I've just been to a firm that hires out machines to builders of large solar plants. Their crews lift every module by hand, and they can't find the people any more. They want a tracked robot that picks up a pallet of modules, drives along the row and lays the modules on the racks. They'd take about 100 a year.

**Modules and tool**
- Modules are 1,762 × 1,134 × 30 mm and weigh 22 kg. 26 stand on edge, face to face, on a pallet of 1,980 × 1,200 mm that lies on the ground.
- It must carry pallet loads of up to 1.5 t.
- It must take 150 kg at the tool flange, gripping gear included. The flange is ISO 9409-1-125-6, as they have other tools.
- Module centres lie up to 2.8 m out from the machine's widest point and 1 to 2.5 m above ground. One side is enough.
- They want one module a minute, set to within 5 mm on racks that are only roughly in line.

**Ground and transport**
- Width when loaded: 2.7 m at most. Empty mass: 9 t at most.
- Soft soil: 60 kPa mean ground pressure with a full pallet.
- Slopes to 10 degrees, and at least 1.5 km/h.

**Power and surroundings**
- 25 kW on board, on the 540 V supply that their other machines use.
- An eight-hour shift without mains or refuelling.
- Dust, driving rain, -10 to 40 °C.

**People**
- Crews work beside it. Stop functions must reach PL d to ISO 13849-1. Neither a stop nor a single fault may drop a module.
- Their depots have a forklift and hand tools, and must be able to take the heavy units off.

It's a mid-priced machine. They compare quotes, but a day's standstill costs them more than a small saving. Processes and suppliers are up to us.

**Design reasoning**

## What the brief loads

Loaded, the machine weighs 8 + 1.5 = 9.5 t, or 93 kN. The tool flange carries 150 kg, but the daily load is a 22 kg module and a gripper of about 35 kg, reckoned below as 50. A module standing alone on edge tips at atan(30/1,134) = 1.5 degrees, so on a 10 degree slope the stack must lean on something.

## Choosing the layout

| Question | Chosen | Rejected, and why |
|---|---|---|
| Running gear | Two steel tracks, 400 mm shoes, 2,393 mm flat run: 93 kN / 1.91 m² = 49 kPa | Four tyres with 0.3 × 0.4 m patches: 194 kPa |
| Place of the arm | 670 mm off centre, toward the rack | On the centre line it reaches 2.61 m of the 2.8 |
| Pallet | Front fork that tilts back 0 to 90 degrees | Upright mast: the last modules fall forward |
| Grip | Suction cups on the glass | Edge clamps: stacked modules leave no gap for jaws |
| Energy | 25 kW diesel generator and 40 kWh battery | Battery alone: 40 / 25 = 1.6 h at full power |
| Shoulder | Motor and hydropneumatic balancer | Motor alone: the static load is twice its rating |

## Reaching the far module

The arm has six axes: 750 mm out to the shoulder, a 1,350 mm link and an 1,800 mm forearm set 115 mm off its elbow. The cup lips lie 615 mm from the wrist's centre. Over a level module at 2.5 m the wrist is 0.80 m above the shoulder, so it reaches 0.75 + √(3.15² − 0.80²) = 3.80 m from J1. Adding 0.67 m and taking off the 1.19 m half width leaves 3.28 m. The price is that the other side is served poorly.

## Torque, axis by axis

| Axis | Needs | Has, rated |
|---|---|---|
| J1, on 10 degrees | about 2,900 N m (estimate) | 4,900 |
| J2 | 150 × 9.81 × 3.365 = 4,950, plus the arm, less 6,200 from the balancer: about 5,100 N m (estimate) | 5,600 |
| J3 | 150 × 9.81 × 2.015 = 2,970, plus the forearm: about 4,600 N m (estimate) | 4,900 |
| J4, J5 | 72 × 9.81 × 0.82 = 580 N m | 1,000 |
| J6 | 72 × 9.81 × 0.545 = 385 N m | 550 |
| Each track | 93 kN × (sin 10° + 0.1 rolling) / 2 × 0.208 m = 2,650 N m | 4,100 |
| Fork tilt | 1,500 × 9.81 × 0.93 = 13,700 N m, plus mast and carriage | 20,000 |
| Fork lift | about 20 kN | 60 kN |

J1 to J3 each have the same 26 N m motor, with cycloidal reducers of 230, 256 and 235 to 1. The reducers' own bearings carry the next link, so their moment ratings must be confirmed when ordering. At the arm's foot about 16.5 kN m puts 12 kN on the worst of eight M24 bolts.

The three wrist motors sit behind the elbow. At the wrist their 22 kg would add 22 × 9.81 × 1.8 = 390 N m to J3. Long shafts and spur pairs drive three coaxial shafts instead, at the price of more meshes and more play.

## Holding glass

Eight 125 mm cups stand in four pairs, 480 mm apart and 620 mm across. At 0.6 bar one cup, 119 mm inside its lip, pulls 667 N. Two circuits serve four cups each, with neighbours on different circuits. With one circuit lost and the module upright, four cups at an assumed friction of 0.5 hold 1,330 N against its weight of 216 N. A stop leaves the vacuum on, but a stop button also cuts the compressor. The 30 l receiver then feeds the vacuum for a while, and after that the check valves must hold it. Before release each circuit therefore needs a backup vacuum on the gripper that neither a stop nor a torn tool line cuts off, and valves and control of its own, so that no single fault releases both. Still to be worked out are the backup's size, which needs the cups' leak rate on dusty glass, and how two separate controls reach the gripper. A camera on the gripper finds the rack.

## The fork

Two 63 mm cylinders at 160 bar work on a 206 mm lever with the mast upright, their worst place: 2 × 49.9 kN × 0.206 m = 20.5 kN m. Fully lowered, the tines' undersides are 5 mm off the ground. The carriage follows ISO 2328 class 3, so tines are bought. The load alone puts 1,500 × 9.81 × 0.805 / 0.29 / 2 = 20 kN on each of the four mast rollers, which their maker must confirm. Beyond 48 degrees the carriage must be right down, or the back posts would meet the front wall. The controller sees to that.

## Pieces and processes at 100 a year

| Family | Material | Process, and what it asks |
|---|---|---|
| Track frames, beams, mast | S355 | Sawn or cut plate, welded; the lugs' eyes are bored in line after welding |
| Floor, skeleton | S235 | Plate, tube and angle; holes drilled in jigs |
| Arm base, column, link, wrist neck | Ductile iron | Sand cast, milled; draft and 4 mm stock |
| Arm housing, extension, wrist fork | A356 | Sand cast, where weight loads J2 and J3 |
| J5 and J6 shafts | 100Cr6 | Sawn, hardened at the raceway, ground |
| Wrist gears | 16MnCr5 | Hobbed, case-hardened |
| Walls, doors, roof | DC01, 2 mm | Laser, bent, powder coated |
| Hatch | ASA | Vacuum formed on one cheap tool |
| Stem covers, 800 a year | ASA | Injection moulded |
| Gripper frame | 6063-T6 tube | Sawn, welded |

Motors, reducers, balancer, final drives, chains, rollers, cylinders, generator, battery and all controls but the stop relay board are bought. A hire depot can then order spares.

## Lines that survive the motion

Two 34.5 mm conduits hang in a loop below J1 and rise through its 110 mm bore. One ends on the column. The other crosses J2 and J3 on their axes, so there it only twists and bends. The lift cylinders' hoses cross to the mast just under its pivot, so one length serves every tilt.

## Stopping near people

Buttons, remote and lidars feed a safety controller in two channels. Either channel cuts a contactor, the drives' torque and a hydraulic enabling valve. Two lidars between the tracks watch the lane about 255 mm above ground. A lowered fork blocks the front one, so the tracks then only creep while a button on the remote is held.

## Assembly and service

The chassis is welded and painted first, with the arm's seat milled after welding. Running gear follows, then the units on the floor, each slid in through a doorway. The fork is pinned on. The arm is built aside and set down as one. Gripper, cables and panels come last. Four brackets on the arm's foot take a forklift's tines, so a depot can lift the arm off after undoing eight bolts and its lines. The tines enter from the arm's side: the foot's far edge lies 1.19 − 0.67 + 0.33 = 0.85 m in, which ordinary 1.2 m tines reach. Lengthwise over the rear roof they would need extensions to about 2.4 m. Before the lift the arm is turned lengthwise, clear of the truck, and folded back over its foot, to bring its weight between the tines, which lie 262 mm either side of J1.

## Check against the brief

| Target | Verdict |
|---|---|
| 1.5 t on the fork | Met for the cylinders' force; mast rollers and stability on slopes to be tested |
| 150 kg at the flange | To be tested: J2 and J3 run at over 90% of rating |
| ISO 9409-1-125-6 | Met: six M10 on 125 mm, 80 mm pilot, 10 mm dowel |
| 2.8 m out, 1 to 2.5 m high | Met for level modules, 3.28 m; for tilted ones the wrist's pose must be worked out, once the hirer has given the racks' angle |
| Width 2.7 m | Met, 2.38 m over the side guards, arm parked lengthwise |
| Mass 9 t | Met, 8 t |
| 60 kPa | Met as a mean, 49 kPa |
| 10 degrees | Met for traction, 2,650 of 4,100 N m a track; stability to be worked out with the arm out and the fork loaded, then tested |
| 1.5 km/h | Met, about 2 km/h |
| 25 kW, 540 V | Met: 25 kW generator; the 540 V battery's 40 / 8 = 5 kW makes up the charger's loss over a shift |
| Eight hours | Met: about 105 l at 7.5 l/h gives 14 h |
| One a minute, 5 mm | To be tested |
| Dust, rain, temperature | To be tested; control cabinet IP65. Not met in frost as drawn: below 0 °C the LFP battery mustn't be charged, so its coolant circuit needs a heater, which isn't in the model yet |
| PL d | Not shown yet: two channels run from each stop input to the outputs, but the rate of dangerous failures must be worked out from the parts' MTTFD, diagnostic coverage and common causes, then validated |
| Module held after a stop or fault | Not met as drawn: one circuit is enough by calculation, but one fault in the shared valve terminal or tool line could release both, and it is open how long the cups stay tight once a stop button has cut the compressor |
| Depot service | To be tested: 1.2 m tines reach the 0.85 m through the arm's foot, but the arm's balance on them must be tried, and the floor units must be slid out |
| Price | Not costed |

The weak spot is the gripper. Its middle lies 545 mm off J6, where 150 kg would need 800 N m. A full 150 kg must keep its centre within 550 / 1,472 = 0.37 m of J6's axis and 1,000 / 1,472 = 0.68 m of J5's. With the arm stretched out level, J3's spare 300 N m allows only 300 / 1,472 = 0.20 m beyond the flange. Where the centres of the hirer's other tools lie must still be asked. The arm's ranges are also held by its controller alone. A fault could drive it past them, into the machine or the crew, or tear its lines. Keeping it from that is a need not met: before release J1 to J3 need buffered end stops, which the model doesn't have. The buffers' stroke and the castings' strength have to be worked out from the blow, to which 150 kg at the flange, 0.75 + 3.365 = 4.12 m from J1 with the arm stretched out level, alone bring 150 × (4.12 × 1.83)² / 2 = 4,300 J at 105 degrees a second. J1 turns 330 degrees, which spans rack and pallet. A full turn would leave no room for a fixed stop; the other 30 degrees leave 0.16 m at a radius of 0.3 m.

design.py (build123d, millimetres) builds the pieces and their assembly, and ends with product, the parts list, where each made piece names the folder of its shop programs. Its other words: bodies: what moves as one, the first standing still; joins: how the copies of a body hold; joints: a tree, each at 0 in the pose drawn; loops: pins that close a linkage; couples: gears, screws, belts and cables; rolls: how it runs on the floor; cables: drawn only; order: each copy with the way it comes from, and how far; show: about six seconds of the product at work; along: threaded on before the wire is fixed; yearly: how many are made in a year; spec: the ratings, loads, sizes and flows of such a product; drives: what moves each axis; tools: tool points with their payload. Part 1 of 7:

FILE: design.py
"""Tracked robot that lays photovoltaic modules: crawler, body, tilting fork, six-axis arm and cup gripper."""

import math
from bisect import bisect
from collections import defaultdict, namedtuple
from functools import cache
from itertools import accumulate

from build123d import *


X, Y, Z = Vector(1, 0, 0), Vector(0, 1, 0), Vector(0, 0, 1)
ORIGIN = Vector(0, 0, 0)
SIDES = (1, -1)
CUT = Mode.SUBTRACT
UP = (Align.CENTER, Align.CENTER, Align.MIN)
PITCH = {3: 0.5, 4: 0.7, 5: 0.8, 6: 1, 8: 1.25, 10: 1.5, 12: 1.75, 16: 2, 20: 2.5, 24: 3}
CLEAR = {3: 3.4, 4: 4.5, 5: 5.5, 6: 6.6, 8: 9, 10: 11, 12: 13.5, 16: 17.5, 20: 22, 24: 25}
CLINCH = {4: (5.4, 7.9, 2), 5: (6.4, 8.7, 2), 6: (8.7, 11, 4)}  # self-clinching nuts: shank, body, height


def sin(angle):
    return math.sin(math.radians(angle))


def cos(angle):
    return math.cos(math.radians(angle))


def circle(centre, axis, pcd, count, start=None):
    """Points evenly round a bolt circle, half a step off the axes unless start is given."""
    u, v = (Y, Z) if abs(axis.X) > 0.9 else (Z, X) if abs(axis.Y) > 0.9 else (X, Y)
    start = 180 / count if start is None else start
    return [Vector(centre) + (u * cos(start + 360 * k / count) + v * sin(start + 360 * k / count)) * (pcd / 2) for k in range(count)]


def grid(xs, ys, zs):
    return [Vector(x, y, z) for x in xs for y in ys for z in zs]


def both(size, middle=0):
    return (middle + size, middle - size)


# ---------------------------------------------------------------- sizes: arm

ARM_AT = Vector(-500, 670, 1798)  # J1 on the pedestal's milled seat
SHOULDER = Vector(750, 0, 515)  # J2 from J1
LINK_LENGTH = 1350
FOREARM_LENGTH, FOREARM_RISE = 1800, 115
FLANGE_OUT = 215  # tool flange from J5
POSE = dict(j1=2.4, j2=7.3, j3=4.8, j4=-2.5, j5=43, j6=0, tilt=48, lift=-100)
RANGES = dict(j1=(-165, 165), j2=(-30, 160), j3=(-210, 65), j4=(-350, 350), j5=(-120, 120), j6=(-350, 350), tilt=(0, 90), lift=(-150, 350))
STOCK = 4  # machining stock on castings
PILOT_PLAY = 0.04  # of a motor's or a carrier's spigot in its bore

# Servo motors: flange, length, pilot, bolt circle, screw, shaft, shaft length, flange thickness
Servo = namedtuple("Servo", "flange length pilot pcd screw shaft shaft_length lip")
AXIS_SERVO = Servo(176, 225, 114.3, 200, 12, 35, 55, 18)
WRIST_SERVO = Servo(100, 205, 95, 115, 8, 19, 55, 10)
TRACK_SERVO = Servo(190, 290, 130, 215, 12, 38, 55, 18)
MOTOR_KEYS = {19: (6, 2.8), 35: (10, 3.3), 38: (10, 3.3)}  # DIN 6885: width, and depth in the hub
KEYWAY_PLAY = 0.12  # a keyway is so much wider than its key's nominal size

# Cycloidal reducers, measured from the carrier's face, with the bore that centres the carrier and the dowel that clocks it
Reducer = namedtuple("Reducer", "carrier face body flange flange_from flange_to length pcd count screw out_pcd out_count out_screw bore pilot dowel")
J1_REDUCER = Reducer(380, 6, 420, 488, 25, 45, 120, 456, 16, 12, 310, 12, 16, 110, 140, 12)
J2_REDUCER = Reducer(300, 11, 340, 390, 45, 70, 130, 366, 16, 12, 260, 12, 16, 53, AXIS_SERVO.pilot + PILOT_PLAY, 12)  # in the same bore as its motor
J3_REDUCER = Reducer(240, 9, 270, 320, 50, 75, 130, 296, 16, 12, 190, 9, 16, 53, 100, 12)
J4_REDUCER = Reducer(150, 2, 160, 205, 3, 28, 85, 186, 16, 8, 130, 8, 8, 54, 82, 8)
J5_REDUCER = Reducer(130, 2, 156, 196, 26, 40, 56, 178, 12, 8, 110, 8, 8, 28, 50, 8)
J6_REDUCER = Reducer(160, 20, 130, 190, 22, 35, 62, 174, 12, 6, 125, 6, 10, 22, 80, 10)  # ISO 9409-1-125-6-M10
PILOT_DEEP = 6
DIAMOND_LAND, DIAMOND_PLAY, DIAMOND_PRESS = 2, 0.06, 0.015  # those dowels are diamond pins: the width of the two lands that bear, their play in the hole, and the m6 shank's oversize

RATIOS = dict(j1=230, j2=256, j3=235, j4=75, j5=75, j6=50, track=120)

# Base
FOOT, FOOT_LOW, FOOT_HIGH, BASE_HIGH, BASE_DECK = 660, 6, 30, 215, 26
BELL = [(276, FOOT_HIGH - 2), (230, 78, 110), (208, 160, 200), (203, BASE_HIGH + STOCK)]
BELL_ROOM = [(256, -STOCK - 2), (254, 24), (211, 74, 110), (190, 155, 100), (187, BASE_HIGH - BASE_DECK, 8)]
FOOT_BOLTS = grid(both(292), both(150), [FOOT_HIGH]) + grid(both(150), both(292), [FOOT_HIGH])
LIFT_PADS = grid(both(262), both(262), [FOOT_HIGH + 6])
LIFT_SCREW_SPAN = 36
BASE_WINDOW, BASE_WINDOW_Z = 90, 100
BOX_SCREWS = grid([-305], both(50), [FOOT_HIGH + 2])
FOOT_DOWELS, FOOT_DOWEL = [Vector(281 * s, 190 * s, 0) for s in SIDES], 16

# Column: rows of x, y0, y1, z0, z1, fullness
COLUMN_ROWS = [(-410, -135, 150, 492, 585, 3.5), (-330, -160, 222, 440, 608, 4), (-170, -172, 252, 362, 620, 4), (0, -172, 256, 338, 626, 4),
               (200, -150, 240, 338, 642, 4), (400, -70, 208, 345, 676, 4), (550, 5, 176, 338, 694, 4), (750, 36, 134, 332, 698, 4)]
COLUMN_WALL = 15
SKIRT_D, SKIRT_LOW, SKIRT_TOP = 490, BASE_HIGH + J1_REDUCER.flange_to, 362
BARREL_D, BARREL_Y, CUP_D, CUP_FLOOR = 384, (25, 140), 296, 55
J1_MOTOR = Vector(120, 50, 570)
# Rain leaves the J1 motor's well by a hole that falls outward through a cast boss, and ends behind the balancer
DRAIN_D, DRAIN_BOSS, DRAIN_LONG, DRAIN_FALL = 12, 30, 115, 15
DRAIN_AT, DRAIN_WAY = J1_MOTOR + Vector(0, -105, 8), Vector(0, -cos(DRAIN_FALL), -sin(DRAIN_FALL))
JUNCTION = Vector(-235, 30, 622)
TAIL_WINDOW, CUP_WINDOW, WINDOW_D = Vector(-170, -30, 440), Vector(550, 98, 530), 56
TAIL_MOUTH, TAIL_BOSS = TAIL_WINDOW - X * 165, (82, 55)  # the boss for the bush that grips the harness
BALANCER_Y, BALANCER_FOOT, BALANCER_PIN = -237, Vector(-340, 0, 548), 35
BALANCER_BOSS, BALANCER_SEAT = BALANCER_FOOT + Y * (BALANCER_Y + 24), 52  # the face round the column's pin, and the depth of its bore
SKIRT_NECK, SKIRT_RISE = 320, 52
COLUMN_TAPS = [Vector(x, y, z) for x, y in ((300, 227), (370, 214)) for z in both(35, SHOULDER.Z)]
GAUGE_WAY = Vector(cos(15), 0, sin(15))
GAUGE_AT = SHOULDER + Y * 70 + GAUGE_WAY * (BARREL_D / 2)

# Link: rows of z, y0, y1, front, rear, fullness
LINK_ROWS = [(-190, -366, -54, -190, 190, 5), (40, -372, -58, -188, 190, 5), (160, -378, -100, -166, 176, 4.5), (300, -380, -170, -134, 150, 4.5), (450, -380, -210, -116, 132, 4.5),
             (700, -380, -224, -106, 118, 4.5), (920, -378, -224, -100, 110, 4.5), (1100, -358, -216, -108, 118, 4.5), (1230, -336, -204, -136, 142, 5),
             (1335, -322, -201, -152, 154, 5), (LINK_LENGTH + 155, -312, -201, -155, 155, 5)]
LINK_PLANE = Plane(ORIGIN, x_dir=Z, z_dir=-X)
LINK_WALL = 13
LINK_J2_FACE, LINK_J3_FACE, LINK_HOOD = BARREL_Y[0] - J2_REDUCER.flange_to, -195, 45
LUG, LUG_Y = Vector(-240, 0, 10), (-312, -264)
LUG_ROOT, LUG_WALL_X, LUG_WALL_Z = 15, -135, (100, 260)  # the fillet round the lug's root; the inner face of the thick wall behind it, and where that tapers out
RECESS_D, RECESS_FLOOR, RECESS_TIP = 236, -225, 205
LINK_BOSSES = grid(both(70), [-390], (555, 705))
LINK_PADS = [Vector(0, -364, 200), Vector(0, -352, 1040)]

# Arm housing: rows of x, bottom, top, -y1, -y0, fullness
HOUSING_REAR, HOUSING_END = -190, 1004
HOUSING_ROWS = [(HOUSING_REAR - STOCK, -16, 232, -122, 122, 6), (-60, -18, 236, -120, 120, 5), (150, -8, 232, -114, 114, 3.6), (400, 0, 228, -112, 112, 2.8),
                (790, 3, 227, -112, 112, 2.3), (900, 4, 226, -111, 111, 2), (HOUSING_END - 14, 5, 225, -110, 110, 2)]
HOUSING_WALL, PAD_WALL = 12, 8
HOUSING_J3_FACE, J3_MOTOR_FACE = LINK_J3_FACE + J3_REDUCER.flange_to, 124
RING_D, RING_PCD, RING_COUNT, RING_PILOT, RING_THICK = 240, 221, 16, 190, 18
BULKHEAD, EXTENSION_D, EXTENSION_END = 16, 200, 1452
HOUSING_PADS = [Vector(x, 0, 243) for x in (-95, 255, 635)]
ELBOW_BOX, SIDE_PAD = Vector(235, -122, FOREARM_RISE), Vector(380, -122, FOREARM_RISE)

# Wrist drive
WRIST_MODULE, PINION_TEETH, WHEEL_TEETH, GEAR_WIDE, GEAR_STEP = 1.5, 28, 60, 14, 18
SHAFT_RING = WRIST_MODULE * (PINION_TEETH + WHEEL_TEETH) / 2
SHAFTS = {"J4": Vector(0, 0, -SHAFT_RING), "J5": Vector(0, 0.8 * SHAFT_RING, 0.6 * SHAFT_RING), "J6": Vector(0, -0.8 * SHAFT_RING, 0.6 * SHAFT_RING)}
GEAR_X = {axis: 1032 + GEAR_STEP * k for k, axis in enumerate(("J6", "J5", "J4"))}
SHAFT_D, J5_TUBE, J4_TUBE = 17, (30, 23), (45, 37)
PRESS = 0.03  # interference of a gear or bearing in its seat
SLIP = 0.03  # play of a keyed hub that slides onto its shaft
GEAR_CASE_D, GEAR_CASE_DEEP, GEAR_CASE_WALL = 183, 76, 12  # the oil bath in the extension's rear end
STUB_SEAL, TUBE_SEAL = (20, 30, 7), (45, 62, 8)  # DIN 3760: shaft, bore, width
BEVEL_D, BELT_CENTRES, J6_BEVEL_D, PULLEY_D, PULLEY_Y = 90, 120, 54, 62.5, (82, 104)
# J6's belt is 450 long. A roller on its back takes up the 10 mm over the pulleys' 440, and its eccentric adds or gives 2 mm, four times the belt's tolerance
BELT_THICK, BELT_ROLLER, BELT_ROLLER_D, BELT_ECCENTRIC, ECCENTRIC_GRIP, BELT_FLOOR = 2, Vector(62, 0, 25.7), 32, X * 2.5, 23, 78

# Wrist
NECK_D, HEAD_D, HEAD_HALF, CHEEK_IN = 104, 132, 54, 57
NECK_FACE = EXTENSION_END + J4_REDUCER.flange_to - FOREARM_LENGTH
CAP_D, LEFT_CHEEK, LEFT_CHEEK_D = 216, 110, 146
RIGHT_CHEEK = -HEAD_HALF - J5_REDUCER.flange_from
FORK_FACE = FLANGE_OUT - J6_REDUCER.flange_to

CHEEK_END = 176
FIXTURE_HOLE = 9  # for clamping a casting on the mill's table

# The arm's lines: power and brake of an axis motor (4 x 2.5 + 2 x 0.75 mm2) and of a wrist motor (4 x 1 + 2 x 0.5), an encoder or bus cable, and the air tube
AXIS_LINE, WRIST_LINE, DATA_LINE, AIR_LINE = 12, 9, 6, 8
# Both harnesses are corrugated conduit of 29 mm bore. J1's and J2's lines and a bus fill one to 39%; J3's to J6's, two buses and the air fill the other to 62%.
# Harness and tool line, and their clamps: foot, way out of the face, and way of the line
HARNESS_D, TOOL_LINE_D, CLAMP_FOOT, CLAMP_STUD = 34.5, AIR_LINE + DATA_LINE + 2, 10, 7
LOOP_HALF, LOOP_DEEP, LOOP_HOLE = 110, 660, 200  # the harnesses hang in a loop under J1, through the pedestal
SKIRT_SLOPE = Vector(0, (SKIRT_D - SKIRT_NECK) / 2, SKIRT_RISE).normalized()
SKIRT_CLAMP = (Vector(0, -SKIRT_D / 2, SKIRT_TOP) + SKIRT_SLOPE * 30, X.cross(SKIRT_SLOPE), X)
RECESS_CLAMP = -76  # from J3, along the link
LINE_SIDE, EXTENSION_CLAMPS, NECK_CLAMP, CHEEK_CLAMPS = Vector(0, sin(30), -cos(30)), ((150, 99.3), (350, 98.2)), Vector(-172, 51, 0), (80, 150)
CLAMP_STANDOFF, STANDOFF_THREAD = 35, 12  # under the cheek's clamps, so that the line bends on 58 mm at the ends of J5's range


# ---------------------------------------------------------------- sizes: tracks, with v measured outward from a track's middle

GAUGE, SHOE_WIDE, CHAIN_LINKS, CHAIN_PITCH = 1800, 400, 45, 135
SPROCKET_X, SPROCKET_TEETH, SPROCKET_THICK, SPROCKET_PCD, HUB_D, TOOTH_TIP = 695, 19, 25, 280, 245, 16
CHAIN_RADIUS = round(CHAIN_PITCH / 2 / sin(360 / SPROCKET_TEETH), 1)  # a link is the chord over two teeth
RAIL, SHOE_OUT, RAIL_V, BUSHING = 32, 52, (26, 48), 35  # measured from the line of the chain's pins
AXLE_Z = CHAIN_RADIUS + SHOE_OUT
IDLER_X, IDLER_HUB, IDLER_BLOCK = -1698, 59, 45
ROLLER_D, ROLLER_HALF, ROLLER_SHAFT, ROLLER_FLATS, ROLLER_SHIM, SADDLE_THICK = 110, 60, 50, 40, 1, 20
ROLLERS = [Vector(260 - 383 * k, 0, SHOE_OUT + RAIL + ROLLER_D / 2) for k in range(5)] + [Vector(-472, 0, 458)]  # the last carries the top run
TRACK_V, OUTER_THICK, INNER_THICK = 135, 12, 25
TRACK_X, TRACK_Z = (-1835, 400), (100, 385)
BULKHEADS_X, BULKHEAD_Z, BULKHEAD_THICK = (-1010, 140, 380), (150, 375), 15
YOKE_X, YOKE_THICK, GUIDE_X, GUIDE_WIDE = (-1790, -1440), 60, (-1800, -1470), 70
GUIDE_PLAY = 4  # takes up the plate's tolerance, the paint and the pull of the welds
SPINDLE_PILOT, SPINDLE_PCD, SPINDLE_END = 250, 290, -165
RIM_R, RIM_BEND, RIM_THICK, RIM_WIDE = 180, 170, 12, 120
SKID_Y, SKID_Z, SKID_THICK, SKID_CHEEK, SKID_RUNNER, SKID_TOP = (425, 585), 152, 15, 12, 25, 300
DRIVE_TIE, DRIVE_TIE_X, TIE_PLATE = 100, 935, 20

# ---------------------------------------------------------------- sizes: chassis and body

BEAMS_X, BEAM_WIDE, BEAM_Z, BEAM_HALF = (-1000, 150), 200, (225, 375), GAUGE / 2 - TRACK_V - INNER_THICK
GIRDER_Y, PLATFORM_Z, PLATFORM_X, PLATFORM_Y, FLOOR_THICK = (580, 600), (688, 788), 1400, 1095, 10
FLOOR_Z = PLATFORM_Z[1] + FLOOR_THICK
APRON_X, APRON_Y, APRON_Z, APRON_THICK = 1385, 650, (545, 686), 3  # its bolts stand 41 mm from the shoes, which float 13.5 at most
APRON_SCREWS = grid([340 * k for k in range(-4, 5)], [0], [567])
BODY_X, BODY_Y, BODY_CORNER, SHEET, BEND = 1465, 1100, 45, 2, 2
WALL_Z, DOOR_Z, DOOR_X, DOOR_GAP, DOOR_DEEP = (842, 1700), (802, 1700), 1400, 4, 20
DOOR_SPLIT = {-1: -25, 1: -165}  # on the left and the right side
SEAL_THICK, SEAL_GAP, SEAL_WIDE = 6, 4, 18  # the foam in the joints of doors and roof: free, squeezed, and its width in the roof
HINGE_STEP, HINGE_PIVOT, LATCH_IN, LATCH_CUT = 342, Vector(10, 0, -10), 66, 56
VENT_D, VENT_FIRST, VENT_STEP, VENT_COLUMNS, VENT_ROWS = 38, 213, (48, 49), 18, (0.5, 1.5, 2.5, 5.5, 6.5, 7.5)
STOP_AT = (227, -290)  # on the rear left door
SKELETON_TOP, ANGLE, POST_AT = 1720, (50, 6), (1432, 1050)
RAIL_HOLES_Y, STUDS_Y, STUD_Z, SILL_TOP, SILL_SCREWS_Y, SILL_SCREW_Z = (-950, -300, 300, 950), (-900, -300, 300, 900), 1688, 910, (-887, -537, -186, 186, 537, 887), 885
DECK_SCREWS_Y, KICK_THICK = (60, 1000), 4
ROOF_EDGE, ROOF_TOP, ROOF_KNEE, ROOF_INNER, ROOF_JOINT, ROOF_BEND, GABLE_SCREW = 1800, 1865, 700, -170, 910, 6, 30
PEDESTAL_X, PEDESTAL_Y, PEDESTAL_THICK, LEG = (-884, -114), (-70, 1080), 80, 120
LEGS = grid((-800, -198), (-10, sum(GIRDER_Y) / 2, 920), [FLOOR_Z])
MEMBERS_X, NOTCH_PLAY = (-1375, -800, -198, 400, 900, 1375), 0.5
ROOF_RAILS = [(-880, -1), (-116, 1), (ROOF_JOINT, -1), (ROOF_JOINT, 1)]  # x of the heel, and the way the leg points
RAIL_SCREW = GABLE_SCREW + SEAL_GAP / 2  # from a roof rail's heel
HATCH_X, HATCH_Y, HATCH_HIGH, DECK_THICK = (-48, 650), (-125, 1000), 162, 3
LAMPS = dict(front=Vector(-BODY_X, -435, 1800), side=Vector(1070, BODY_Y, 1762))
RADIOS = [Vector(248, -310, ROOF_TOP), Vector(745, -310, ROOF_TOP)]
HANDLES = grid([1065], both(455), [ROOF_TOP])
BEACON, ANEMOMETER = Vector(1100, 50, ROOF_TOP), Vector(765, 1000, SKELETON_TOP + DECK_THICK)
SONARS = grid([-BODY_X], [60], (947, 1513))
LIDARS = [Vector(922, -1070, PLATFORM_Z[0]), Vector(MEMBERS_X[0], 800, PLATFORM_Z[0])]
# Those two watch the flanks. Two more watch the lane from between the tracks, 255 mm above the ground: ahead under the tilted fork and its load, and behind
LANE_LIDAR_Z, LANE_LIDAR_OUT, SHELF_LAP, SHELF_THICK = BEAM_Z[0] + DRIVE_TIE, 50, 60, 10
LANE_LIDARS = {-1: Vector(BEAMS_X[0] - BEAM_WIDE / 2 - LANE_LIDAR_OUT - SHELF_LAP, 0, LANE_LIDAR_Z), 1: Vector(DRIVE_TIE_X + DRIVE_TIE / 2 + LANE_LIDAR_OUT, 0, LANE_LIDAR_Z)}
EARS = {"Work lamp": 135, "Radio box": 62, "Lid handle": 60, "Beacon": 52, "Anemometer": 32, "Lidar": 52, "Exhaust outlet": 52, "Fuel filler": 54, "Main isolator": 76}  # from a fitting's middle to its two screws

# What stands on the floor: x and y of the middle, and length, width and height
UNITS = {"High-voltage box": ([(220, 40)], (300, 400, 250)), "Buffer battery": ([(-30, -200)], (176, 280, 190)), "Converter": ([(-40, 160)], (160, 220, 110)), "Charger": ([(-40, -720)], (200, 440, 360)),
         "Track controller": ([(-500, -20), (-500, -320)], (340, 200, 130)), "Air receiver": ([(-500, 340)], (300, 300, 640)), "Compressor": ([(-500, 740)], (440, 320, 420)),
         "Hydraulic pack": ([(-1130, 60)], (420, 440, 620)), "Chiller": ([(-1130, 660)], (420, 560, 620)), "Inverter": ([(-1130, -420)], (420, 240, 500)),
         "Generator": ([(640, 682)], (1300, 560, 780)), "Traction battery": ([(740, -600)], (1200, 700, 420)), "Braking resistor": ([(-800, -320)], (120, 300, 100))}
DRYER_AT, DRYER_D = Vector(30, 150), 70  # on the compressor's plate, clear of the harnesses' loop
TANK_AT, TANK_SIZE, TANK_WALL, TANK_LIFT = Vector(900, 60, FLOOR_Z), Vector(800, 380, 400), 3, 20
TANK_NECK = Vector(150, 0, TANK_SIZE.Z + TANK_WALL)
# The control cabinet, IP65, measured from the foot of its panel's face: half its width, its front and back, its floor and roof
PANEL_AT, PANEL_WIDE, PANEL_Z, PANEL_THICK = Vector(-780, -599, FLOOR_Z + 15), 1100, (30, 790), 3
CABINET_HALF, CABINET_Y, CABINET_Z = 555, (-351, PANEL_THICK + 20 + SHEET), (FLOOR_Z - PANEL_AT.Z, 835)
CABINET_FRAME, CABINET_GAP, COOLER_SIZE = 40, 5, (280, 550, 110)
# Its cable entry plate: the cables' diameters, in rows from below and each row from the back
ENTRY_HOLES = [(8, 6, 12, 16), (6, 12, 12, 12), (5, 9, 9, 9), (5, 5, 5, 5), (5, 5, 5, 5), (5, 5, 5, 6), *[(6, 6, 6, 6)] * 4, (6, 6, 6, 12)]
ENTRY_AT, ENTRY_STEP, ENTRY_WINDOW, ENTRY_RIM, ENTRY_THICK = Vector(CABINET_HALF + SHEET, -284, 610), (22, 28), (90, 310), 18, 10
PANEL_UNITS = {"Servo drive": ([(-450 + 120 * k, 560) for k in range(6)], (90, 380, 220)), "Arm computer": ([(380, 560)], (220, 380, 200)),
               "Vision computer": ([(-370, 190)], (260, 200, 110)), "Main contactors": ([(-40, 190)], (220, 160, 140)), "Safety controller": ([(450, 200)], (110, 160, 120)),
               "Fuse block": ([(155, 195)], (100, 240, 90))}
BOARD_AT, BOARD_SIZE = (300, 200), (120, 80)
BOARD_TERMINALS = dict(supply=-47, controller=-34, mirror=-11, contactors=2, enable=21, readback=40)  # x of each block's first pole
FLOOR_GLANDS, FLOOR_HOLE, PEDESTAL_HOLE = [Vector(700, -182, 0), Vector(620, 300, 0), Vector(-1260, -232, 0), Vector(-1180, -232, 0)], 60, 100
# Air enters by the vent door, under the front wall and by these slots between the tracks (0.3 m2 in all), and passes the sealed electrics. The extract fan and the chiller, which blows out
# through a duct, move 0.8 m3/s whenever 540 V is on: 4 kW warm it by 4 K. The engine's fan draws its own share under the hood and out through radiator, duct and rear wall
AIR_SLOT, AIR_SLOTS = (34, 200), grid([-1428], [s * (130 + 220 * k) for k in range(3) for s in SIDES], [0])
FAN_AT, FAN_D, FAN_DEEP, FAN_SCREWS = Vector(BODY_X, -750, 1440), 350, 90, grid(both(190), both(150), [0])
CHILLER_AT, OUTLET_SIZE, OUTLET_PLATE = Vector(*UNITS["Chiller"][0][0], FLOOR_Z), (288, 554), 3
OUTLET_AT = Vector(VENT_FIRST + 2.5 * VENT_STEP[0] - DOOR_X, CHILLER_AT.Y + UNITS["Chiller"][1][1] / 2 - 4, 1129)  # behind the vent door's first six columns
OUTLET_FANS, OUTLET_FAN_D, OUTLET_SCREWS = grid([0], both(136), [0]), 250, grid(both(120), both(255), [0])
GENERATOR_AT, GENERATOR_SIZE = Vector(*UNITS["Generator"][0][0], FLOOR_Z), Vector(UNITS["Generator"][1])
RADIATOR, EXHAUST = GENERATOR_AT + Vector(GENERATOR_SIZE.X / 2, 0, 430), GENERATOR_AT + Vector(260, 300, 690)
DUCT, GRILLE_SLOT, GRILLE_STEP, GRILLE_ROWS = (496, 584), (230, 20), 28, 20
HOOD_X, HOOD_Y, HOOD_TOP, HOOD_THICK, HANGERS_X, HANGER_Y = (-60, 1350), (338, 1040), 1608, 3, (100, 1150), 1010
# On the rear wall: y and z, the hole, and how far the fitting reaches in
REAR_FITTINGS = {"Exhaust outlet": (EXHAUST.Y, EXHAUST.Z, 72, 60), "Fuel filler": (TANK_AT.Y, 1460, 62, 50), "Main isolator": (-440, 1430, 122, 130)}
REAR_STOP, RESET = Vector(BODY_X, -180, 1540), Vector(BODY_X, -280, 1540)
STRAP_X, ROPE_X, ANCHOR_Y = 100, 320, 1030  # a door's earth strap and check rope, from its hinged edge
EARTH_BOLTS, PANEL_STUD = [Vector(220, 305), Vector(-80, 442), Vector(-175, -700)], Vector(-195, 0, 60)

# ---------------------------------------------------------------- sizes: fork, measured from its pivot with the mast upright

PIVOT, TILT_PIN, TILT_BASE = Vector(-2180, 0, 720), Vector(240, 0, -240), Vector(-1203, 0, 380)
TILT_Y, SUPPORT_THICK, SUPPORT_NOSE, LUG_THICK = 330, 35, 48, 20
LUG_PLAY = 1.5  # each side of a support
PIN_D, PIN_GROOVE, PIN_HEAD, PIN_KEEPER = 30, 28.6, 68, X * -24
PIN_GRIP = SUPPORT_THICK + 2 * (LUG_PLAY + LUG_THICK) + 0.5
TILT_CLOSED, TILT_NECK, FORK_STROKE = 725, 55, 500
FORK_COVER_X, TIE_AT = (-2100, -1470), Vector(-1850, 0, 680)
MAST_X, MAST_Y, MAST_Z, MAST_WALL, MAST_BACK = (-184, -66), (300, 360), (-500, 400), 16, 10
LIFT_AT = grid([-130], both(150), [MAST_Z[0]])
BAR_FACE, BAR_BACK, BAR_HALF, BARS_Z = -235, -200, 870, ((138, 258), (-250, -130))  # ISO 2328 class 3: 508 over the bars
LIP_THICK, LIP_HIGH, LIP_ANGLE, LIP_FROM = 21.5, 16, 20, 400  # ISO 2328 class 3, for the tines' hooks
MAST_ROLLERS, ROLLER_PLATE_Y = [Vector(-125, 0, z) for z in (-290, 0)], (270, 290)
UPRIGHTS_Y, GUARD_RODS = (-740, -460, 0, 460, 740), [Vector(-185, 0, 4 + 85 * k) for k in (-1, 0, 1)]
TINE_Y, TINE_WIDE, TINE_THICK, TINE_LONG, TINE_TOP = 610, 125, 45, 1400, -520
POST_X, POST_Y, POST_Z = (-330, -270), 830, (-510, 805)
GUARD_ROD_Y, GUARD_Y, GUARD_X = (430, 1000), 1150, (-1790, -150)
MODULE_SIZE, MODULE_COUNT, PALLET_DECK = Vector(30, 1762, 1134), 26, 30

# ---------------------------------------------------------------- sizes: gripper, from the tool flange with z outward

BAR_STEP, BAR_LONG, BAR_TOP, BAR_SIDE = 480, 700, 198, 60
BAR_X = [-175 + BAR_STEP * k for k in range(4)]
SPAR_Y, SPAR_WIDE, SPAR_BOLTS = 105, 40, (50, 370)
CUP_SPAN, CUP_LIP, SUCKER_D = 620, 400, 125
ADAPTER_D, ADAPTER_THICK, ADAPTER_TUBE, ADAPTER_FOOT = 160, 16, 80, 10
HUMP_LONG, HUMP_HIGH, HUMP_WALL, HUMP_CORNER, HUMP_EDGE, VALVE_HOOD_HIGH = 180, 62, 2.5, 6, 4, 95

# ---------------------------------------------------------------- features

Hole = namedtuple("Hole", "at axis d depth kind")  # axis points into the metal; kind: drill, ream, tap, blind ream, blind tap
Seat = namedtuple("Seat", "at axis d high inner fit", defaults=(0, False))  # a round face or bore; at lies on its floor, axis points out
Slot = namedtuple("Slot", "a b axis w high")  # a milled slot from a to b on its floor


def holes(points, axis, d, depth, kind="drill"):
    return [Hole(Vector(p), axis, d, depth, kind) for p in points]


def drill(wanted):
    """Cuts the holes. A blind thread is drilled three pitches deeper at its core size."""
    if not wanted:
        return
    bits = [Solid.make_cylinder(h.d / 2, h.depth + 0.5, Plane(h.at - h.axis * 0.5, z_dir=h.axis)) for h in wanted]
    bits += [Solid.make_cylinder((h.d - PITCH[h.d]) / 2, 3 * PITCH[h.d], Plane(h.at + h.axis * h.depth, z_dir=h.axis)) for h in wanted if h.kind == "blind tap"]
    add(bits, mode=CUT)


def machine(cuts):
    """Cuts seats and slots."""
    for c in cuts:
        if isinstance(c, Seat):
            rod(c.at, c.axis, c.d, c.high, CUT)
        else:
            a, b = Vector(c.a), Vector(c.b)
            with BuildSketch(Plane((a + b) / 2, x_dir=(b - a).normalized(), z_dir=c.axis), mode=Mode.PRIVATE) as slot:
                SlotCenterToCenter((b - a).length, c.w)
            extrude(slot.sketch, c.high, dir=c.axis, mode=CUT)


def rod(at, axis, d, length, mode=Mode.ADD, end_d=None):
    """A cylinder, or with end_d a cone, from at along axis."""
    with Locations(Plane(Vector(at), z_dir=axis)):
        if end_d is None:
            Cylinder(d / 2, length, align=UP, mode=mode)
        else:
            Cone(d / 2, end_d / 2, length, align=UP, mode=mode)


def block(xs, ys, zs, mode=Mode.ADD, r=0):
    """A box between two values on each axis, with upright edges rounded by r."""
    with BuildSketch(Plane.XY.offset(min(zs)), mode=Mode.PRIVATE) as base:
        with Locations((sum(xs) / 2, sum(ys) / 2)):
            size = abs(xs[1] - xs[0]), abs(ys[1] - ys[0])
            RectangleRounded(*size, r) if r else Rectangle(*size)
    extrude(base.sketch, abs(zs[1] - zs[0]), dir=Z, mode=mode)


def outline(points, plane=Plane.XY):
    """A sketch through (u, v) or (u, v, corner radius)."""
    with BuildSketch(plane, mode=Mode.PRIVATE) as sketch:
        with BuildLine():
            Polyline(*[p[:2] for p in points], close=True)
        make_face()
        for p in points:
            if len(p) > 2 and p[2]:
                fillet(sketch.vertices().sort_by_distance((*p[:2], 0))[0], p[2])
    return sketch.sketch


def prism(points, thickness, plane=Plane.XY, mode=Mode.ADD):
    extrude(outline(points, plane), thickness, dir=plane.z_dir, mode=mode)


def plate(points, thickness, bores=()):
    """A flat plate on z = 0, with through holes (x, y, d)."""
    prism(points, thickness)
    if bores:
        add([Solid.make_cylinder(d / 2, thickness, Plane((x, y, 0))) for x, y, d in bores], mode=CUT)


def oblong(xs, ys, r=0):
    return [(xs[1], ys[0], r), (xs[1], ys[1], r), (xs[0], ys[1], r), (xs[0], ys[0], r)]


def box_tube(w, h, wall, length):
    """A hollow section, w along x and h along y, from z = 0."""
    block(both(w / 2), both(h / 2), (0, length), r=2 * wall)
    block(both(w / 2 - wall), both(h / 2 - wall), (0, length), CUT, r=wall)


def sheet_side(points, t, r):
    """The outline of a sheet that lies to the left of a line through points, with bends of inner radius r."""
    points = [Vector(*p) for p in points]
    ways = [(b - a).normalized() for a, b in zip(points, points[1:])]
    near, far = [], []
    for k, p in enumerate(points):
        a, b = ways[max(k - 1, 0)], ways[min(k, len(ways) - 1)]
        left, turn = Z.cross(a + b).normalized(), a.cross(b).Z
        q = p + left * (t / left.dot(Z.cross(a)))
        near.append((p.X, p.Y, 0 if abs(turn) < 1e-6 else r + t * (turn > 0)))
        far.append((q.X, q.Y, 0 if abs(turn) < 1e-6 else r + t * (turn < 0)))
    return near + far[::-1]


def folded(points, t, r, plane, span):
    """A bent sheet between two values along the plane's normal."""
    prism(sheet_side(points, t, r), abs(span[1] - span[0]), plane.offset(min(span)))


def gear(teeth, module, wide, backlash=0.1):
    """A spur gear of 20 degrees on z = 0, with a tooth on +x."""
    pitch = module * teeth / 2
    base, root, tip = pitch * cos(20), pitch - 1.25 * module, pitch + module
    roll = lambda r: math.tan(math.acos(min(base / r, 1))) - math.acos(min(base / r, 1))
    half = lambda r: math.degrees((math.pi * module - backlash) / (4 * pitch) + roll(pitch) - roll(r))
    spot = lambda r, angle: Vector(r * cos(angle), r * sin(angle))
    radii, step = [root + (tip - root) * k / 4 for k in range(5)], 360 / teeth
    with BuildSketch(mode=Mode.PRIVATE) as wheel:
        with BuildLine():
            for a in (k * step for k in range(teeth)):
                add([Edge.make_spline([spot(r, a + s * half(r)) for r in radii]) for s in SIDES])
                add(Edge.make_three_point_arc(spot(tip, a - half(tip)), spot(tip, a), spot(tip, a + half(tip))))
                add(Edge.make_three_point_arc(spot(root, a + half(root)), spot(root, a + step / 2), spot(root, a + step - half(root))))
        make_face()
    extrude(wheel.sketch, wide, dir=Z)


def wheel_loop(wheels, offset):
    """A belt's line anticlockwise round wheels (centre, radius), offset outward. A wheel on its back has a negative radius."""
    runs = list(zip(wheels, wheels[1:] + wheels[:1]))
    leaves = [math.degrees(math.atan2((b - a).Y, (b - a).X) - math.acos((p - q) / (b - a).length)) for (a, p), (b, q) in runs]
    on = lambda centre, radius, angle: centre + Vector(cos(angle), sin(angle)) * (radius + offset)
    edges = []
    for k, (wheel, following) in enumerate(runs):
        middle = leaves[k - 1] + (leaves[k] - leaves[k - 1]) % math.copysign(360, wheel[1]) / 2
        edges += [Edge.make_three_point_arc(*(on(*wheel, a) for a in (leaves[k - 1], middle, leaves[k]))), Edge.make_line(on(*wheel, leaves[k]), on(*following, leaves[k]))]
    return Wire(edges)


def turned(points, at=ORIGIN, axis=Z, mode=Mode.ADD):
    """Revolves a profile of (radius, height) or (radius, height, corner radius) about axis."""
    across = axis.cross((X if abs(axis.X) < 0.9 else Y).cross(axis)).normalized()
    revolve(outline(points, Plane(Vector(at), x_dir=across, z_dir=across.cross(axis))), Axis(Vector(at), axis), mode=mode)


def section(x, y0, y1, z0, z1, n, mid, slope):
    """The outline across X at x, widest at height mid. n: 2 an ellipse, 6 nearly square. Both halves lean in by the draft."""
    y, half, edges = (y0 + y1) / 2, (y1 - y0) / 2, []
    for high in (z1 - mid, z0 - mid):
        lean = min(slope * abs(high), 0.6 * half)
        turns = [k * math.pi / 400 for k in range(401)]
        rise = [abs(math.sin(t)) ** (2 / n) if 0 < k < 400 else 0 for k, t in enumerate(turns)]
        fine = [Vector(x, y + (half - lean * r) * math.copysign(abs(math.cos(t)) ** (2 / n), math.cos(t)), mid + high * r) for t, r in zip(turns, rise)]
        run = [0, *accumulate((b - a).length for a, b in zip(fine, fine[1:]))]
        spots = [(bisect(run, s := run[-1] * k / 12) - 1, s) for k in range(1, 12)]
        points = [fine[0], *(fine[i] + (fine[i + 1] - fine[i]) * ((s - run[i]) / (run[i + 1] - run[i])) for i, s in spots), fine[-1]]
        ways = [Vector(0, -lean, way * high).normalized() * (run[-1] / 12) for way in (1, -1)]
        edges.append(Edge.make_spline(points, ways, parameters=list(range(13)), scale=False))
    return Wire(edges)


def barrel_end(row, depth):
    """Rows that close an end over depth as a barrel about Y."""
    x, y0, y1, z0, z1, n, mid = row
    return [(x + depth * (1 - math.sqrt(1 - f * f)), y0, y1, mid + (z0 - mid) * f, mid + (z1 - mid) * f, n, mid) for f in (0.2, 0.3, 0.4, 0.5, 0.6, 0.7, 0.8, 0.87, 0.93, 0.97, 1)]


def even(rows, count):
    """Rows at even steps, on curves that pass through the given ones and never overshoot them."""
    steps = [math.hypot(b[0] - a[0], max(abs(v - u) for u, v in zip(a[1:5], b[1:5]))) for a, b in zip(rows, rows[1:])]
    rates = [[(v - u) / h for u, v in zip(a, b)] for a, b, h in zip(rows, rows[1:], steps)]
    slopes = [rates[0], *([2 * p * q / (p + q) if p * q > 0 else 0 for p, q in zip(a, b)] for a, b in zip(rates, rates[1:])), rates[-1]]
    out = []
    for i in range(count):
        s, k = i * sum(steps) / (count - 1), 0
        while k < len(steps) - 1 and s > steps[k]:
            s, k = s - steps[k], k + 1
        t, h = s / steps[k], steps[k]
        out.append([(1 + 2 * t) * (1 - t) ** 2 * a + t * (1 - t) ** 2 * h * p + t * t * (3 - 2 * t) * b + t * t * (t - 1) * h * q for a, b, p, q in zip(rows[k], rows[k + 1], slopes[k], slopes[k + 1])])
    return out


def flowing(rows, wall=0, start=0, end=0, mid=0, at=Plane.XY, count=22, draft=2):
    """A smooth solid along X through rows (x, y0, y1, z0, z1, n), or with wall the room inside it. start, end: radius of a barrel that closes that end."""
    rows = [(x, y0 + wall, y1 - wall, z0 + wall, z1 - wall, n, mid) for x, y0, y1, z0, z1, n in rows]
    if start:
        rows = barrel_end(rows[0], start) + rows[1:]
    if end:
        rows = rows[:-1] + barrel_end(rows[-1], -end)[::-1]
    return Solid.make_loft([at * section(*r, math.tan(math.radians(draft))) for r in even(rows, count)])


# ---------------------------------------------------------------- arm castings
# Each is its skin as cast, less its room, less the seats and holes that are machined.


def motor_screws(servo, at, axis):
    return circle(at, axis, servo.pcd, 4)


def case_screws(reducer, at, axis):
    return circle(at, axis, reducer.pcd, reducer.count)


def carrier_screws(reducer, at, axis):
    return circle(at, axis, reducer.out_pcd, reducer.out_count)


def carrier_dowel(reducer, at, across):
    return Vector(at) + across * (reducer.out_pcd / 2)


def pilot_bore(reducer, face, out, inner=0):
    return Seat(face - out * PILOT_DEEP, out, reducer.pilot, PILOT_DEEP, inner, True)


BASE_SOLES = [(Vector(p.X, p.Y, 0), Vector(math.copysign(LIFT_PADS[0].X, p.X), math.copysign(LIFT_PADS[0].Y, p.Y), 0)) for p in FOOT_BOLTS]
LIFT_SCREWS = [p + Y * (LIFT_SCREW_SPAN / 2 * s) for p in LIFT_PADS for s in SIDES]
BASE_CUTS = [*[Slot(a, b, -Z, 72, STOCK + 1) for a, b in BASE_SOLES], Seat(Z * BASE_HIGH, Z, 414, STOCK + 1, 120), pilot_bore(J1_REDUCER, Z * BASE_HIGH, Z, 120),
             *[Seat(p, Z, 48, 4) for p in FOOT_BOLTS], *[Seat(p, Z, 112, STOCK + 1) for p in LIFT_PADS]]
BASE_FIXTURE = holes(grid(both(308), both(90), [FOOT_HIGH + 2]) + grid(both(60), both(308), [FOOT_HIGH + 2]), -Z, FIXTURE_HOLE, FOOT_HIGH)
BASE_HOLES = [*holes(FOOT_BOLTS, -Z, CLEAR[24], FOOT_HIGH), *holes(carrier_screws(J1_REDUCER, Z * BASE_HIGH, Z), -Z, CLEAR[16], BASE_DECK),
              *holes(LIFT_SCREWS, -Z, 12, 20, "blind tap"), *holes(BOX_SCREWS, -Z, 8, FOOT_HIGH + 2 - FOOT_LOW, "tap"),
              *holes([carrier_dowel(J1_REDUCER, Z * BASE_HIGH, X)], -Z, J1_REDUCER.dowel, BASE_DECK, "ream"), *holes(FOOT_DOWELS, Z, FOOT_DOWEL, FOOT_HIGH + 2, "ream")]


@cache
def base_skin():
    with BuildPart() as skin:
        with BuildSketch(Plane.XY.offset(FOOT_LOW)):
            RectangleRounded(FOOT, FOOT, 66)
        extrude(amount=FOOT_HIGH + 2 - FOOT_LOW, taper=3)
        turned([(0, BELL[0][1]), *BELL, (0, BELL[-1][1])])
        for pad in LIFT_PADS:
            rod(pad - Z * 8, Z, 108, 8 + STOCK, end_d=104)
        for a, b in BASE_SOLES:
            with BuildSketch(Plane((a + b) / 2 + Z * FOOT_LOW, x_dir=(b - a).normalized(), z_dir=-Z)):
                SlotCenterToCenter((b - a).length, 66 + 2 * (abs(a.X) > abs(a.Y)))
            extrude(amount=FOOT_LOW + STOCK, taper=5)
    return skin.part


@cache
def base_room():
    """The bell's hollow, the bore for the cables, and a cable window at the front and the rear."""
    with BuildPart() as room:
        turned([(0, BELL_ROOM[0][1]), *BELL_ROOM, (66, BELL_ROOM[-1][1]), (64, BASE_HIGH + STOCK + 2), (0, BASE_HIGH + STOCK + 2)])
        rod((-262, 0, BASE_WINDOW_Z), X, BASE_WINDOW, 524)
    return room.part


def make_arm_base():
    with BuildPart() as base:
        add(base_skin())
        add(base_room(), mode=CUT)
        machine(BASE_CUTS)
        drill(BASE_HOLES + BASE_FIXTURE)
    return base.part


J1_CEILING = BASE_HIGH + J1_REDUCER.length + 3
JUNCTION_SCREWS = circle(JUNCTION, Z, 130, 4)
SKIRT_POCKETS = [(p, p * 1.1) for p in circle(ORIGIN, Z, SKIRT_D, J1_REDUCER.count, 0)]
COLUMN_CUTS = [Seat(Z * SKIRT_LOW, -Z, 500, STOCK + 1, 400), Seat(Z * J1_CEILING, -Z, J1_REDUCER.body + 0.1, J1_CEILING - SKIRT_LOW, 404, True),
               *[Slot(a + Z * (SKIRT_LOW + 36), b + Z * (SKIRT_LOW + 36), -Z, 36, 36) for a, b in SKIRT_POCKETS],
               Seat(J1_MOTOR, Z, 240, STOCK + 2, 90), Seat(J1_MOTOR - Z * 26, Z, AXIS_SERVO.pilot + PILOT_PLAY, 26, 90, True),
               Seat(JUNCTION, Z, 176, STOCK + 4, 60),
               Seat(SHOULDER + Y * BARREL_Y[0], -Y, BARREL_D + 4, STOCK + 24, 90), Seat(SHOULDER + Y * CUP_FLOOR, Y, CUP_D - 6, STOCK + 1, 90),
               Seat(SHOULDER + Y * (BARREL_Y[0] - 1), Y, AXIS_SERVO.pilot + PILOT_PLAY, CUP_FLOOR - BARREL_Y[0] + 1, 90, True),
               Seat(BALANCER_BOSS, -Y, 84, STOCK + 1), Seat(BALANCER_BOSS + Y * BALANCER_SEAT, -Y, BALANCER_PIN, BALANCER_SEAT, 0, True)]
COLUMN_HOLES = [*holes(case_screws(J1_REDUCER, Z * SKIRT_LOW, Z), Z, 12, 24, "blind tap"), *holes(motor_screws(AXIS_SERVO, J1_MOTOR, Z), -Z, 12, 26, "tap"),
                *holes(JUNCTION_SCREWS, -Z, 6, 13, "blind tap"), *holes(carrier_screws(J2_REDUCER, SHOULDER + Y * CUP_FLOOR, Y), -Y, CLEAR[16], CUP_FLOOR - BARREL_Y[0]),
                *holes(motor_screws(AXIS_SERVO, SHOULDER + Y * CUP_FLOOR, Y), -Y, 12, CUP_FLOOR - BARREL_Y[0], "tap"),
                *holes([carrier_dowel(J2_REDUCER, SHOULDER + Y * BARREL_Y[0], X)], Y, J2_REDUCER.dowel, CUP_FLOOR - BARREL_Y[0], "ream"),
                *holes(COLUMN_TAPS, -Y, 8, 7, "blind tap"), *holes([GAUGE_AT], -GAUGE_WAY, 6, 9, "blind tap"), *holes([SKIRT_CLAMP[0]], -SKIRT_CLAMP[1], 6, 9, "blind tap"),
                *holes([BALANCER_BOSS + Y * BALANCER_SEAT], Y, 10, 26, "tap"), *holes([DRAIN_AT + DRAIN_WAY * DRAIN_LONG], -DRAIN_WAY, DRAIN_D, DRAIN_LONG)]


@cache
def column_skin():
    with BuildPart() as skin:
        add(flowing(COLUMN_ROWS, mid=SHOULDER.Z, count=18))
        turned([(0, SKIRT_LOW - STOCK), (SKIRT_D / 2 - 2, SKIRT_LOW - STOCK), (SKIRT_D / 2, SKIRT_TOP, 25), (SKIRT_NECK / 2, SKIRT_TOP + SKIRT_RISE), (0, SKIRT_TOP + SKIRT_RISE)])
        turned([(0, BARREL_Y[0] - STOCK), (BARREL_D / 2, BARREL_Y[0] - STOCK), (BARREL_D / 2, BARREL_Y[1], 14), (0, BARREL_Y[1])], SHOULDER, Y)
        rod(BALANCER_BOSS - Y * STOCK, Y, 72, 100)
        rod(TAIL_MOUTH, X, *TAIL_BOSS)
        rod(JUNCTION - Z * 30, Z, 172, 30 + STOCK, end_d=164)
    return skin.part


@cache
def column_room():
    """The hollow of the beam, open through the skirt, under the J1 motor and the junction box, and for the cables under the tail and into the cup."""
    with BuildPart() as room:
        add(flowing([(-370, *COLUMN_ROWS[0][1:]), *COLUMN_ROWS[1:-1], (680, 26, 148, 334, 697, 4)], COLUMN_WALL, mid=SHOULDER.Z, count=16))
        turned([(0, -40), (BARREL_D / 2 + 16, -40), (BARREL_D / 2 + 16, BARREL_Y[0] + 18), (CUP_D / 2 + 22, BARREL_Y[0] + 24), (CUP_D / 2 + 22, 200), (0, 200)], SHOULDER, Y, CUT)
        rod(J1_MOTOR - Z * 25, Z, 276, 140, CUT)
        rod(DRAIN_AT, DRAIN_WAY, DRAIN_BOSS, DRAIN_LONG, CUT)
        rod(JUNCTION - Z * 26, Z, 160, 60, CUT)
        rod(BALANCER_FOOT + Y * BALANCER_Y, Y, 66, 96, CUT)
        rod(TAIL_MOUTH - X * 30, X, TAIL_BOSS[0] - 2, 64, CUT)
        turned([(0, SKIRT_LOW - STOCK - 1), (206, SKIRT_LOW - STOCK - 1), (206, SKIRT_TOP - 8, 15), (150, SKIRT_TOP + 36), (0, SKIRT_TOP + 36)])
        turned([(0, -40), (50, -40), (50, STOCK), (121, STOCK), (124, 100), (0, 100)], J1_MOTOR)
        rod(JUNCTION - Z * 50, Z, 70, 60)
        rod(TAIL_WINDOW, -X, WINDOW_D, 240)
        rod(CUP_WINDOW, X, WINDOW_D, 70)
    return room.part


@cache
def column_cup():
    """The cup in which the J2 motor stands."""
    with BuildPart() as cup:
        turned([(0, 10), (50, 10), (50, CUP_FLOOR + STOCK), (CUP_D / 2, CUP_FLOOR + STOCK), (CUP_D / 2 + 4, 175), (0, 175)], SHOULDER, Y)
    return cup.part


def make_column():
    with BuildPart() as column:
        add(column_skin())
        add(column_room(), mode=CUT)
        add(column_cup(), mode=CUT)
        machine(COLUMN_CUTS)
        drill(COLUMN_HOLES)
    return column.part


ELBOW = Z * LINK_LENGTH
LINK_BORE_FLOOR = BARREL_Y[0] - J2_REDUCER.length - 3
RECESS_POSTS = circle(ELBOW + Y * RECESS_FLOOR, Y, 120, 3)
LINK_CUTS = [Seat(Y * LINK_J2_FACE, Y, 404, STOCK + 1, 320), Seat(Y * LINK_BORE_FLOOR, Y, J2_REDUCER.body + 0.1, LINK_J2_FACE - LINK_BORE_FLOOR, 324, True),
             Seat(ELBOW + Y * LINK_J3_FACE, Y, 330, STOCK + 2), pilot_bore(J3_REDUCER, ELBOW + Y * LINK_J3_FACE, Y), Seat(ELBOW + Y * RECESS_FLOOR, -Y, RECESS_D - 10, STOCK + 1),
             Seat(LUG + Y * LUG_Y[0], -Y, 100, STOCK + 1), Seat(LUG + Y * (LUG_Y[1] + 1), -Y, BALANCER_PIN, LUG_Y[1] - LUG_Y[0] + 1, 0, True)]

LINK_HOLES = [*holes(case_screws(J2_REDUCER, Y * LINK_J2_FACE, Y), -Y, 12, 24, "blind tap"), *holes(carrier_screws(J3_REDUCER, ELBOW + Y * RECESS_FLOOR, Y), Y, CLEAR[16], LINK_J3_FACE - RECESS_FLOOR),
              *holes(RECESS_POSTS, Y, 6, 12, "blind tap"), *holes(LINK_BOSSES, Y, 10, 15, "blind tap"), *holes([p + X * (16 * s) for p in LINK_PADS for s in SIDES], Y, 8, 16, "tap"),
              *holes([carrier_dowel(J3_REDUCER, ELBOW + Y * LINK_J3_FACE, Z)], -Y, J3_REDUCER.dowel, LINK_J3_FACE - RECESS_FLOOR, "ream")]


def hood_cut():
    """Under the hood the link is cut back, so that the balancer's rod can pass the hub."""
    prism([(-260, -150), (-120, -186), (LINK_HOOD - 8, -194, 60), (LINK_HOOD + 30, -420), (-260, -420)], 600, LINK_PLANE.offset(-300), CUT)


@cache
def link_skin():
    with BuildPart() as skin:
        add(flowing(LINK_ROWS, start=190, end=155, at=LINK_PLANE, count=30))
        turned([(0, LINK_J2_FACE + STOCK), (198, LINK_J2_FACE + STOCK), (198, -112), (176, -150), (0, -150)], ORIGIN, Y)
        turned([(0, LINK_J3_FACE + STOCK), (161, LINK_J3_FACE + STOCK), (161, -240), (140, -270), (0, -270)], ELBOW, Y)
        hood_cut()
        prism([(LUG.X - 44, LUG.Z - 44, 42), (LUG.X + 30, LUG.Z - 44, 30), (-130, 70), (-100, 70), (-100, 235), (LUG.X - 44, LUG.Z + 26, 42)],
              LUG_Y[1] - LUG_Y[0], Plane.XZ.offset(-LUG_Y[1]))
        fillet(skin.edges(Select.NEW), LUG_ROOT)
        rod(LUG + Y * (LUG_Y[0] - STOCK), Y, 76, 2 * STOCK)
        for boss in LINK_BOSSES:
            rod(boss, Y, 28, 30)
        machine([*[Slot(p - X * 42, p + X * 42, -Y, 48, 22) for p in LINK_PADS], Slot((0, -376, 280), (0, -376, 920), -Y, 56, 8)])  # cast recesses and groove
    return skin.part


@cache
def link_room():
    """The hollow of the beam, open under the hood and into the elbow's recess."""
    with BuildPart() as room:
        add(flowing([(-60, -368, -128, -166, 166, 4.5), (LINK_HOOD, -368, -130, -172, 174, 4.5), (170, -362, -140, -160, 170, 4.5), (300, -376, -172, -134, 150, 4.5), (450, -376, -210, -116, 132, 4.5), (700, -376, -224, -106, 118, 4.5),
                     (900, -374, -224, -100, 110, 4.5), (1040, -350, -220, -102, 114, 4.5), (1170, -344, -216, -118, 126, 4.5), (1290, -324, -218, -122, 126, 4)],
                    LINK_WALL, at=LINK_PLANE, count=18))
        for boss in LINK_BOSSES:
            rod(boss, Y, 30, 30, CUT)
        prism([(LUG.X, -60), (LUG_WALL_X, -60), (LUG_WALL_X, LUG_WALL_Z[0], 200), (LUG_WALL_X - 20, LUG_WALL_Z[1]), (LUG.X, LUG_WALL_Z[1])], 400, Plane.XZ, CUT)
        turned([(0, RECESS_FLOOR - STOCK), (RECESS_D / 2 - 4, RECESS_FLOOR - STOCK), (RECESS_D / 2, -380), (0, -380)], ELBOW, Y)
        prism([(-90, LINK_LENGTH - 64), (0, LINK_LENGTH - RECESS_TIP, 20), (90, LINK_LENGTH - 64)], 90, Plane.XZ.offset(288))  # the recess runs out in a point, where the harness leaves
    return room.part


@cache
def link_cup():
    """The hub's bore as cast."""
    with BuildPart() as cup:
        turned([(0, LINK_BORE_FLOOR - 6), (J2_REDUCER.body / 2 - STOCK, LINK_BORE_FLOOR - 2), (J2_REDUCER.body / 2 - STOCK, -30), (0, -30)], ORIGIN, Y)
    return cup.part


def make_link():
    with BuildPart() as link:
        add(link_skin())
        add([link_room(), link_cup()], mode=CUT)
        machine(LINK_CUTS)
        drill(LINK_HOLES)
    return link.part


FOREARM = Z * FOREARM_RISE
WRIST_MOTORS = {axis: FOREARM + offset + X * HOUSING_REAR for axis, offset in SHAFTS.items()}
HOUSING_BORE_FLOOR = LINK_J3_FACE + J3_REDUCER.length + 2
HOUSING_CUTS = [Seat(Y * HOUSING_J3_FACE, -Y, 332, STOCK + 1, 250), Seat(Y * HOUSING_BORE_FLOOR, -Y, J3_REDUCER.body + 0.1, HOUSING_BORE_FLOOR - HOUSING_J3_FACE, 254, True),
                Seat(Y * J3_MOTOR_FACE, Y, 250, STOCK + 1), Seat(Y * (J3_MOTOR_FACE - 30), Y, AXIS_SERVO.pilot + PILOT_PLAY, 30, 0, True),
                Seat(FOREARM + X * HOUSING_REAR, -X, 350, STOCK + 1), *[Seat(p + X * 21, -X, WRIST_SERVO.pilot + 0.1, 21, 0, True) for p in WRIST_MOTORS.values()],
                Seat(FOREARM + X * HOUSING_END, X, RING_D + 6, STOCK + 1, 170), Seat(FOREARM + X * (HOUSING_END - 8), X, RING_PILOT + 0.1, 8, 170, True)]
ELBOW_BOX_SCREWS = [ELBOW_BOX + X * x for x in both(24)]
HOUSING_MOTOR_HOLES = [*holes(motor_screws(AXIS_SERVO, Y * J3_MOTOR_FACE, Y), -Y, 12, 29, "tap"), *holes([s for p in WRIST_MOTORS.values() for s in motor_screws(WRIST_SERVO, p, X)], X, 8, 20, "tap")]
HOUSING_HOLES = [*holes(ELBOW_BOX_SCREWS, Y, 6, 12, "blind tap"), *holes(case_screws(J3_REDUCER, Y * HOUSING_J3_FACE, Y), Y, 12, 24, "blind tap"),
                 *holes(circle(FOREARM + X * HOUSING_END, X, RING_PCD, RING_COUNT), -X, 10, 18, "blind tap")]


def housing_pads(inset):
    """The pads on the tube's back, or the hollows under them, which leave no heavy place to feed."""
    for pad in HOUSING_PADS:
        left, right = both(42 - inset, pad.X)
        for side in SIDES:
            extrude(outline([(left, pad.Z - 40), (right, pad.Z - 40), (right, pad.Z - inset, 5), (left, pad.Z - inset, 5)], Plane.XZ), 30 - inset, dir=Y * side, taper=3)


@cache
def housing_skin():
    with BuildPart() as skin:
        add(flowing(HOUSING_ROWS, at=Plane.XZ, count=16))
        turned([(0, HOUSING_J3_FACE - STOCK), (162, HOUSING_J3_FACE - STOCK), (162, -70), (146, -30), (140, 20), (122, J3_MOTOR_FACE + STOCK), (0, J3_MOTOR_FACE + STOCK)], ORIGIN, Y)
        turned([(0, HOUSING_END - 50), (104, HOUSING_END - 50), (RING_D / 2, HOUSING_END - 28), (RING_D / 2, HOUSING_END + STOCK), (0, HOUSING_END + STOCK)], FOREARM, X)
        housing_pads(0)
        for pad, half in ((ELBOW_BOX, 42), (SIDE_PAD, 36)):
            extrude(outline(oblong(both(half, pad.X), both(18, pad.Z), 6), Plane.XZ.offset(-pad.Y - 20)), 20, dir=-Y, taper=3)
    return skin.part


@cache
def housing_room():
    """The tube's hollow, open at its end and through the elbow's bore."""
    with BuildPart() as room:
        add(flowing([(HOUSING_REAR + 20, *HOUSING_ROWS[0][1:]), *HOUSING_ROWS[1:-2], (900, 6, 224, -109, 109, 2), (960, 14, 216, -101, 101, 2)], HOUSING_WALL, at=Plane.XZ, count=14))
        housing_pads(PAD_WALL)
        rod(Y * (J3_MOTOR_FACE - 29), Y, 250, 40, CUT)
        rod(Y * -130, Y, 324, 50, CUT)
        turned([(0, -140), (J3_REDUCER.body / 2 - STOCK, -140), (J3_REDUCER.body / 2 - STOCK, -50), (125, 10), (108, J3_MOTOR_FACE - 28), (0, J3_MOTOR_FACE - 28)], ORIGIN, Y)
        rod(FOREARM + X * 930, X, RING_PILOT - 2 * STOCK, HOUSING_END - 918)
    return room.part


def make_arm_housing():
    with BuildPart() as housing:
        add(housing_skin())
        add(housing_room(), mode=CUT)
        machine(HOUSING_CUTS)
        drill(HOUSING_MOTOR_HOLES + HOUSING_HOLES)
    return housing.part


# The extension and the two wrist castings lie along x, with their origin on the forearm's axis.
EXTENSION_START = HOUSING_END + BULKHEAD
EXTENSION_LONG = EXTENSION_END - EXTENSION_START
EXTENSION_SEATS = [Seat(ORIGIN, -X, RING_D + 2, STOCK), Seat(X * 8, -X, RING_PILOT + 0.1, 8), Seat(X * GEAR_CASE_DEEP, -X, GEAR_CASE_D, GEAR_CASE_DEEP),
                   Seat(X * (GEAR_CASE_DEEP + TUBE_SEAL[2]), -X, TUBE_SEAL[1], TUBE_SEAL[2]),
                   Seat(X * EXTENSION_LONG, X, J4_REDUCER.flange + 2, STOCK), Seat(X * (EXTENSION_LONG - 60), X, J4_REDUCER.body + 0.1, 60)]
BOSS_TOP = EXTENSION_D / 2 + 7
OIL_PORTS, FRONT_BOSS = [(52, -Y), (52, -Z)], (356, -Y)  # filler, which sets the level with the forearm lying level, and drain
EXTENSION_HOLES = [*holes(circle(ORIGIN, X, RING_PCD, RING_COUNT), X, CLEAR[10], RING_THICK), *holes(case_screws(J4_REDUCER, X * EXTENSION_LONG, X), -X, 8, 18, "blind tap"),
                   *[Hole(X * x + way * BOSS_TOP, -way, 10, BOSS_TOP - GEAR_CASE_D / 2 + 1, "tap") for x, way in OIL_PORTS],
                   *holes([X * x + LINE_SIDE * r for x, r in EXTENSION_CLAMPS], -LINE_SIDE, 6, 20, "tap")]
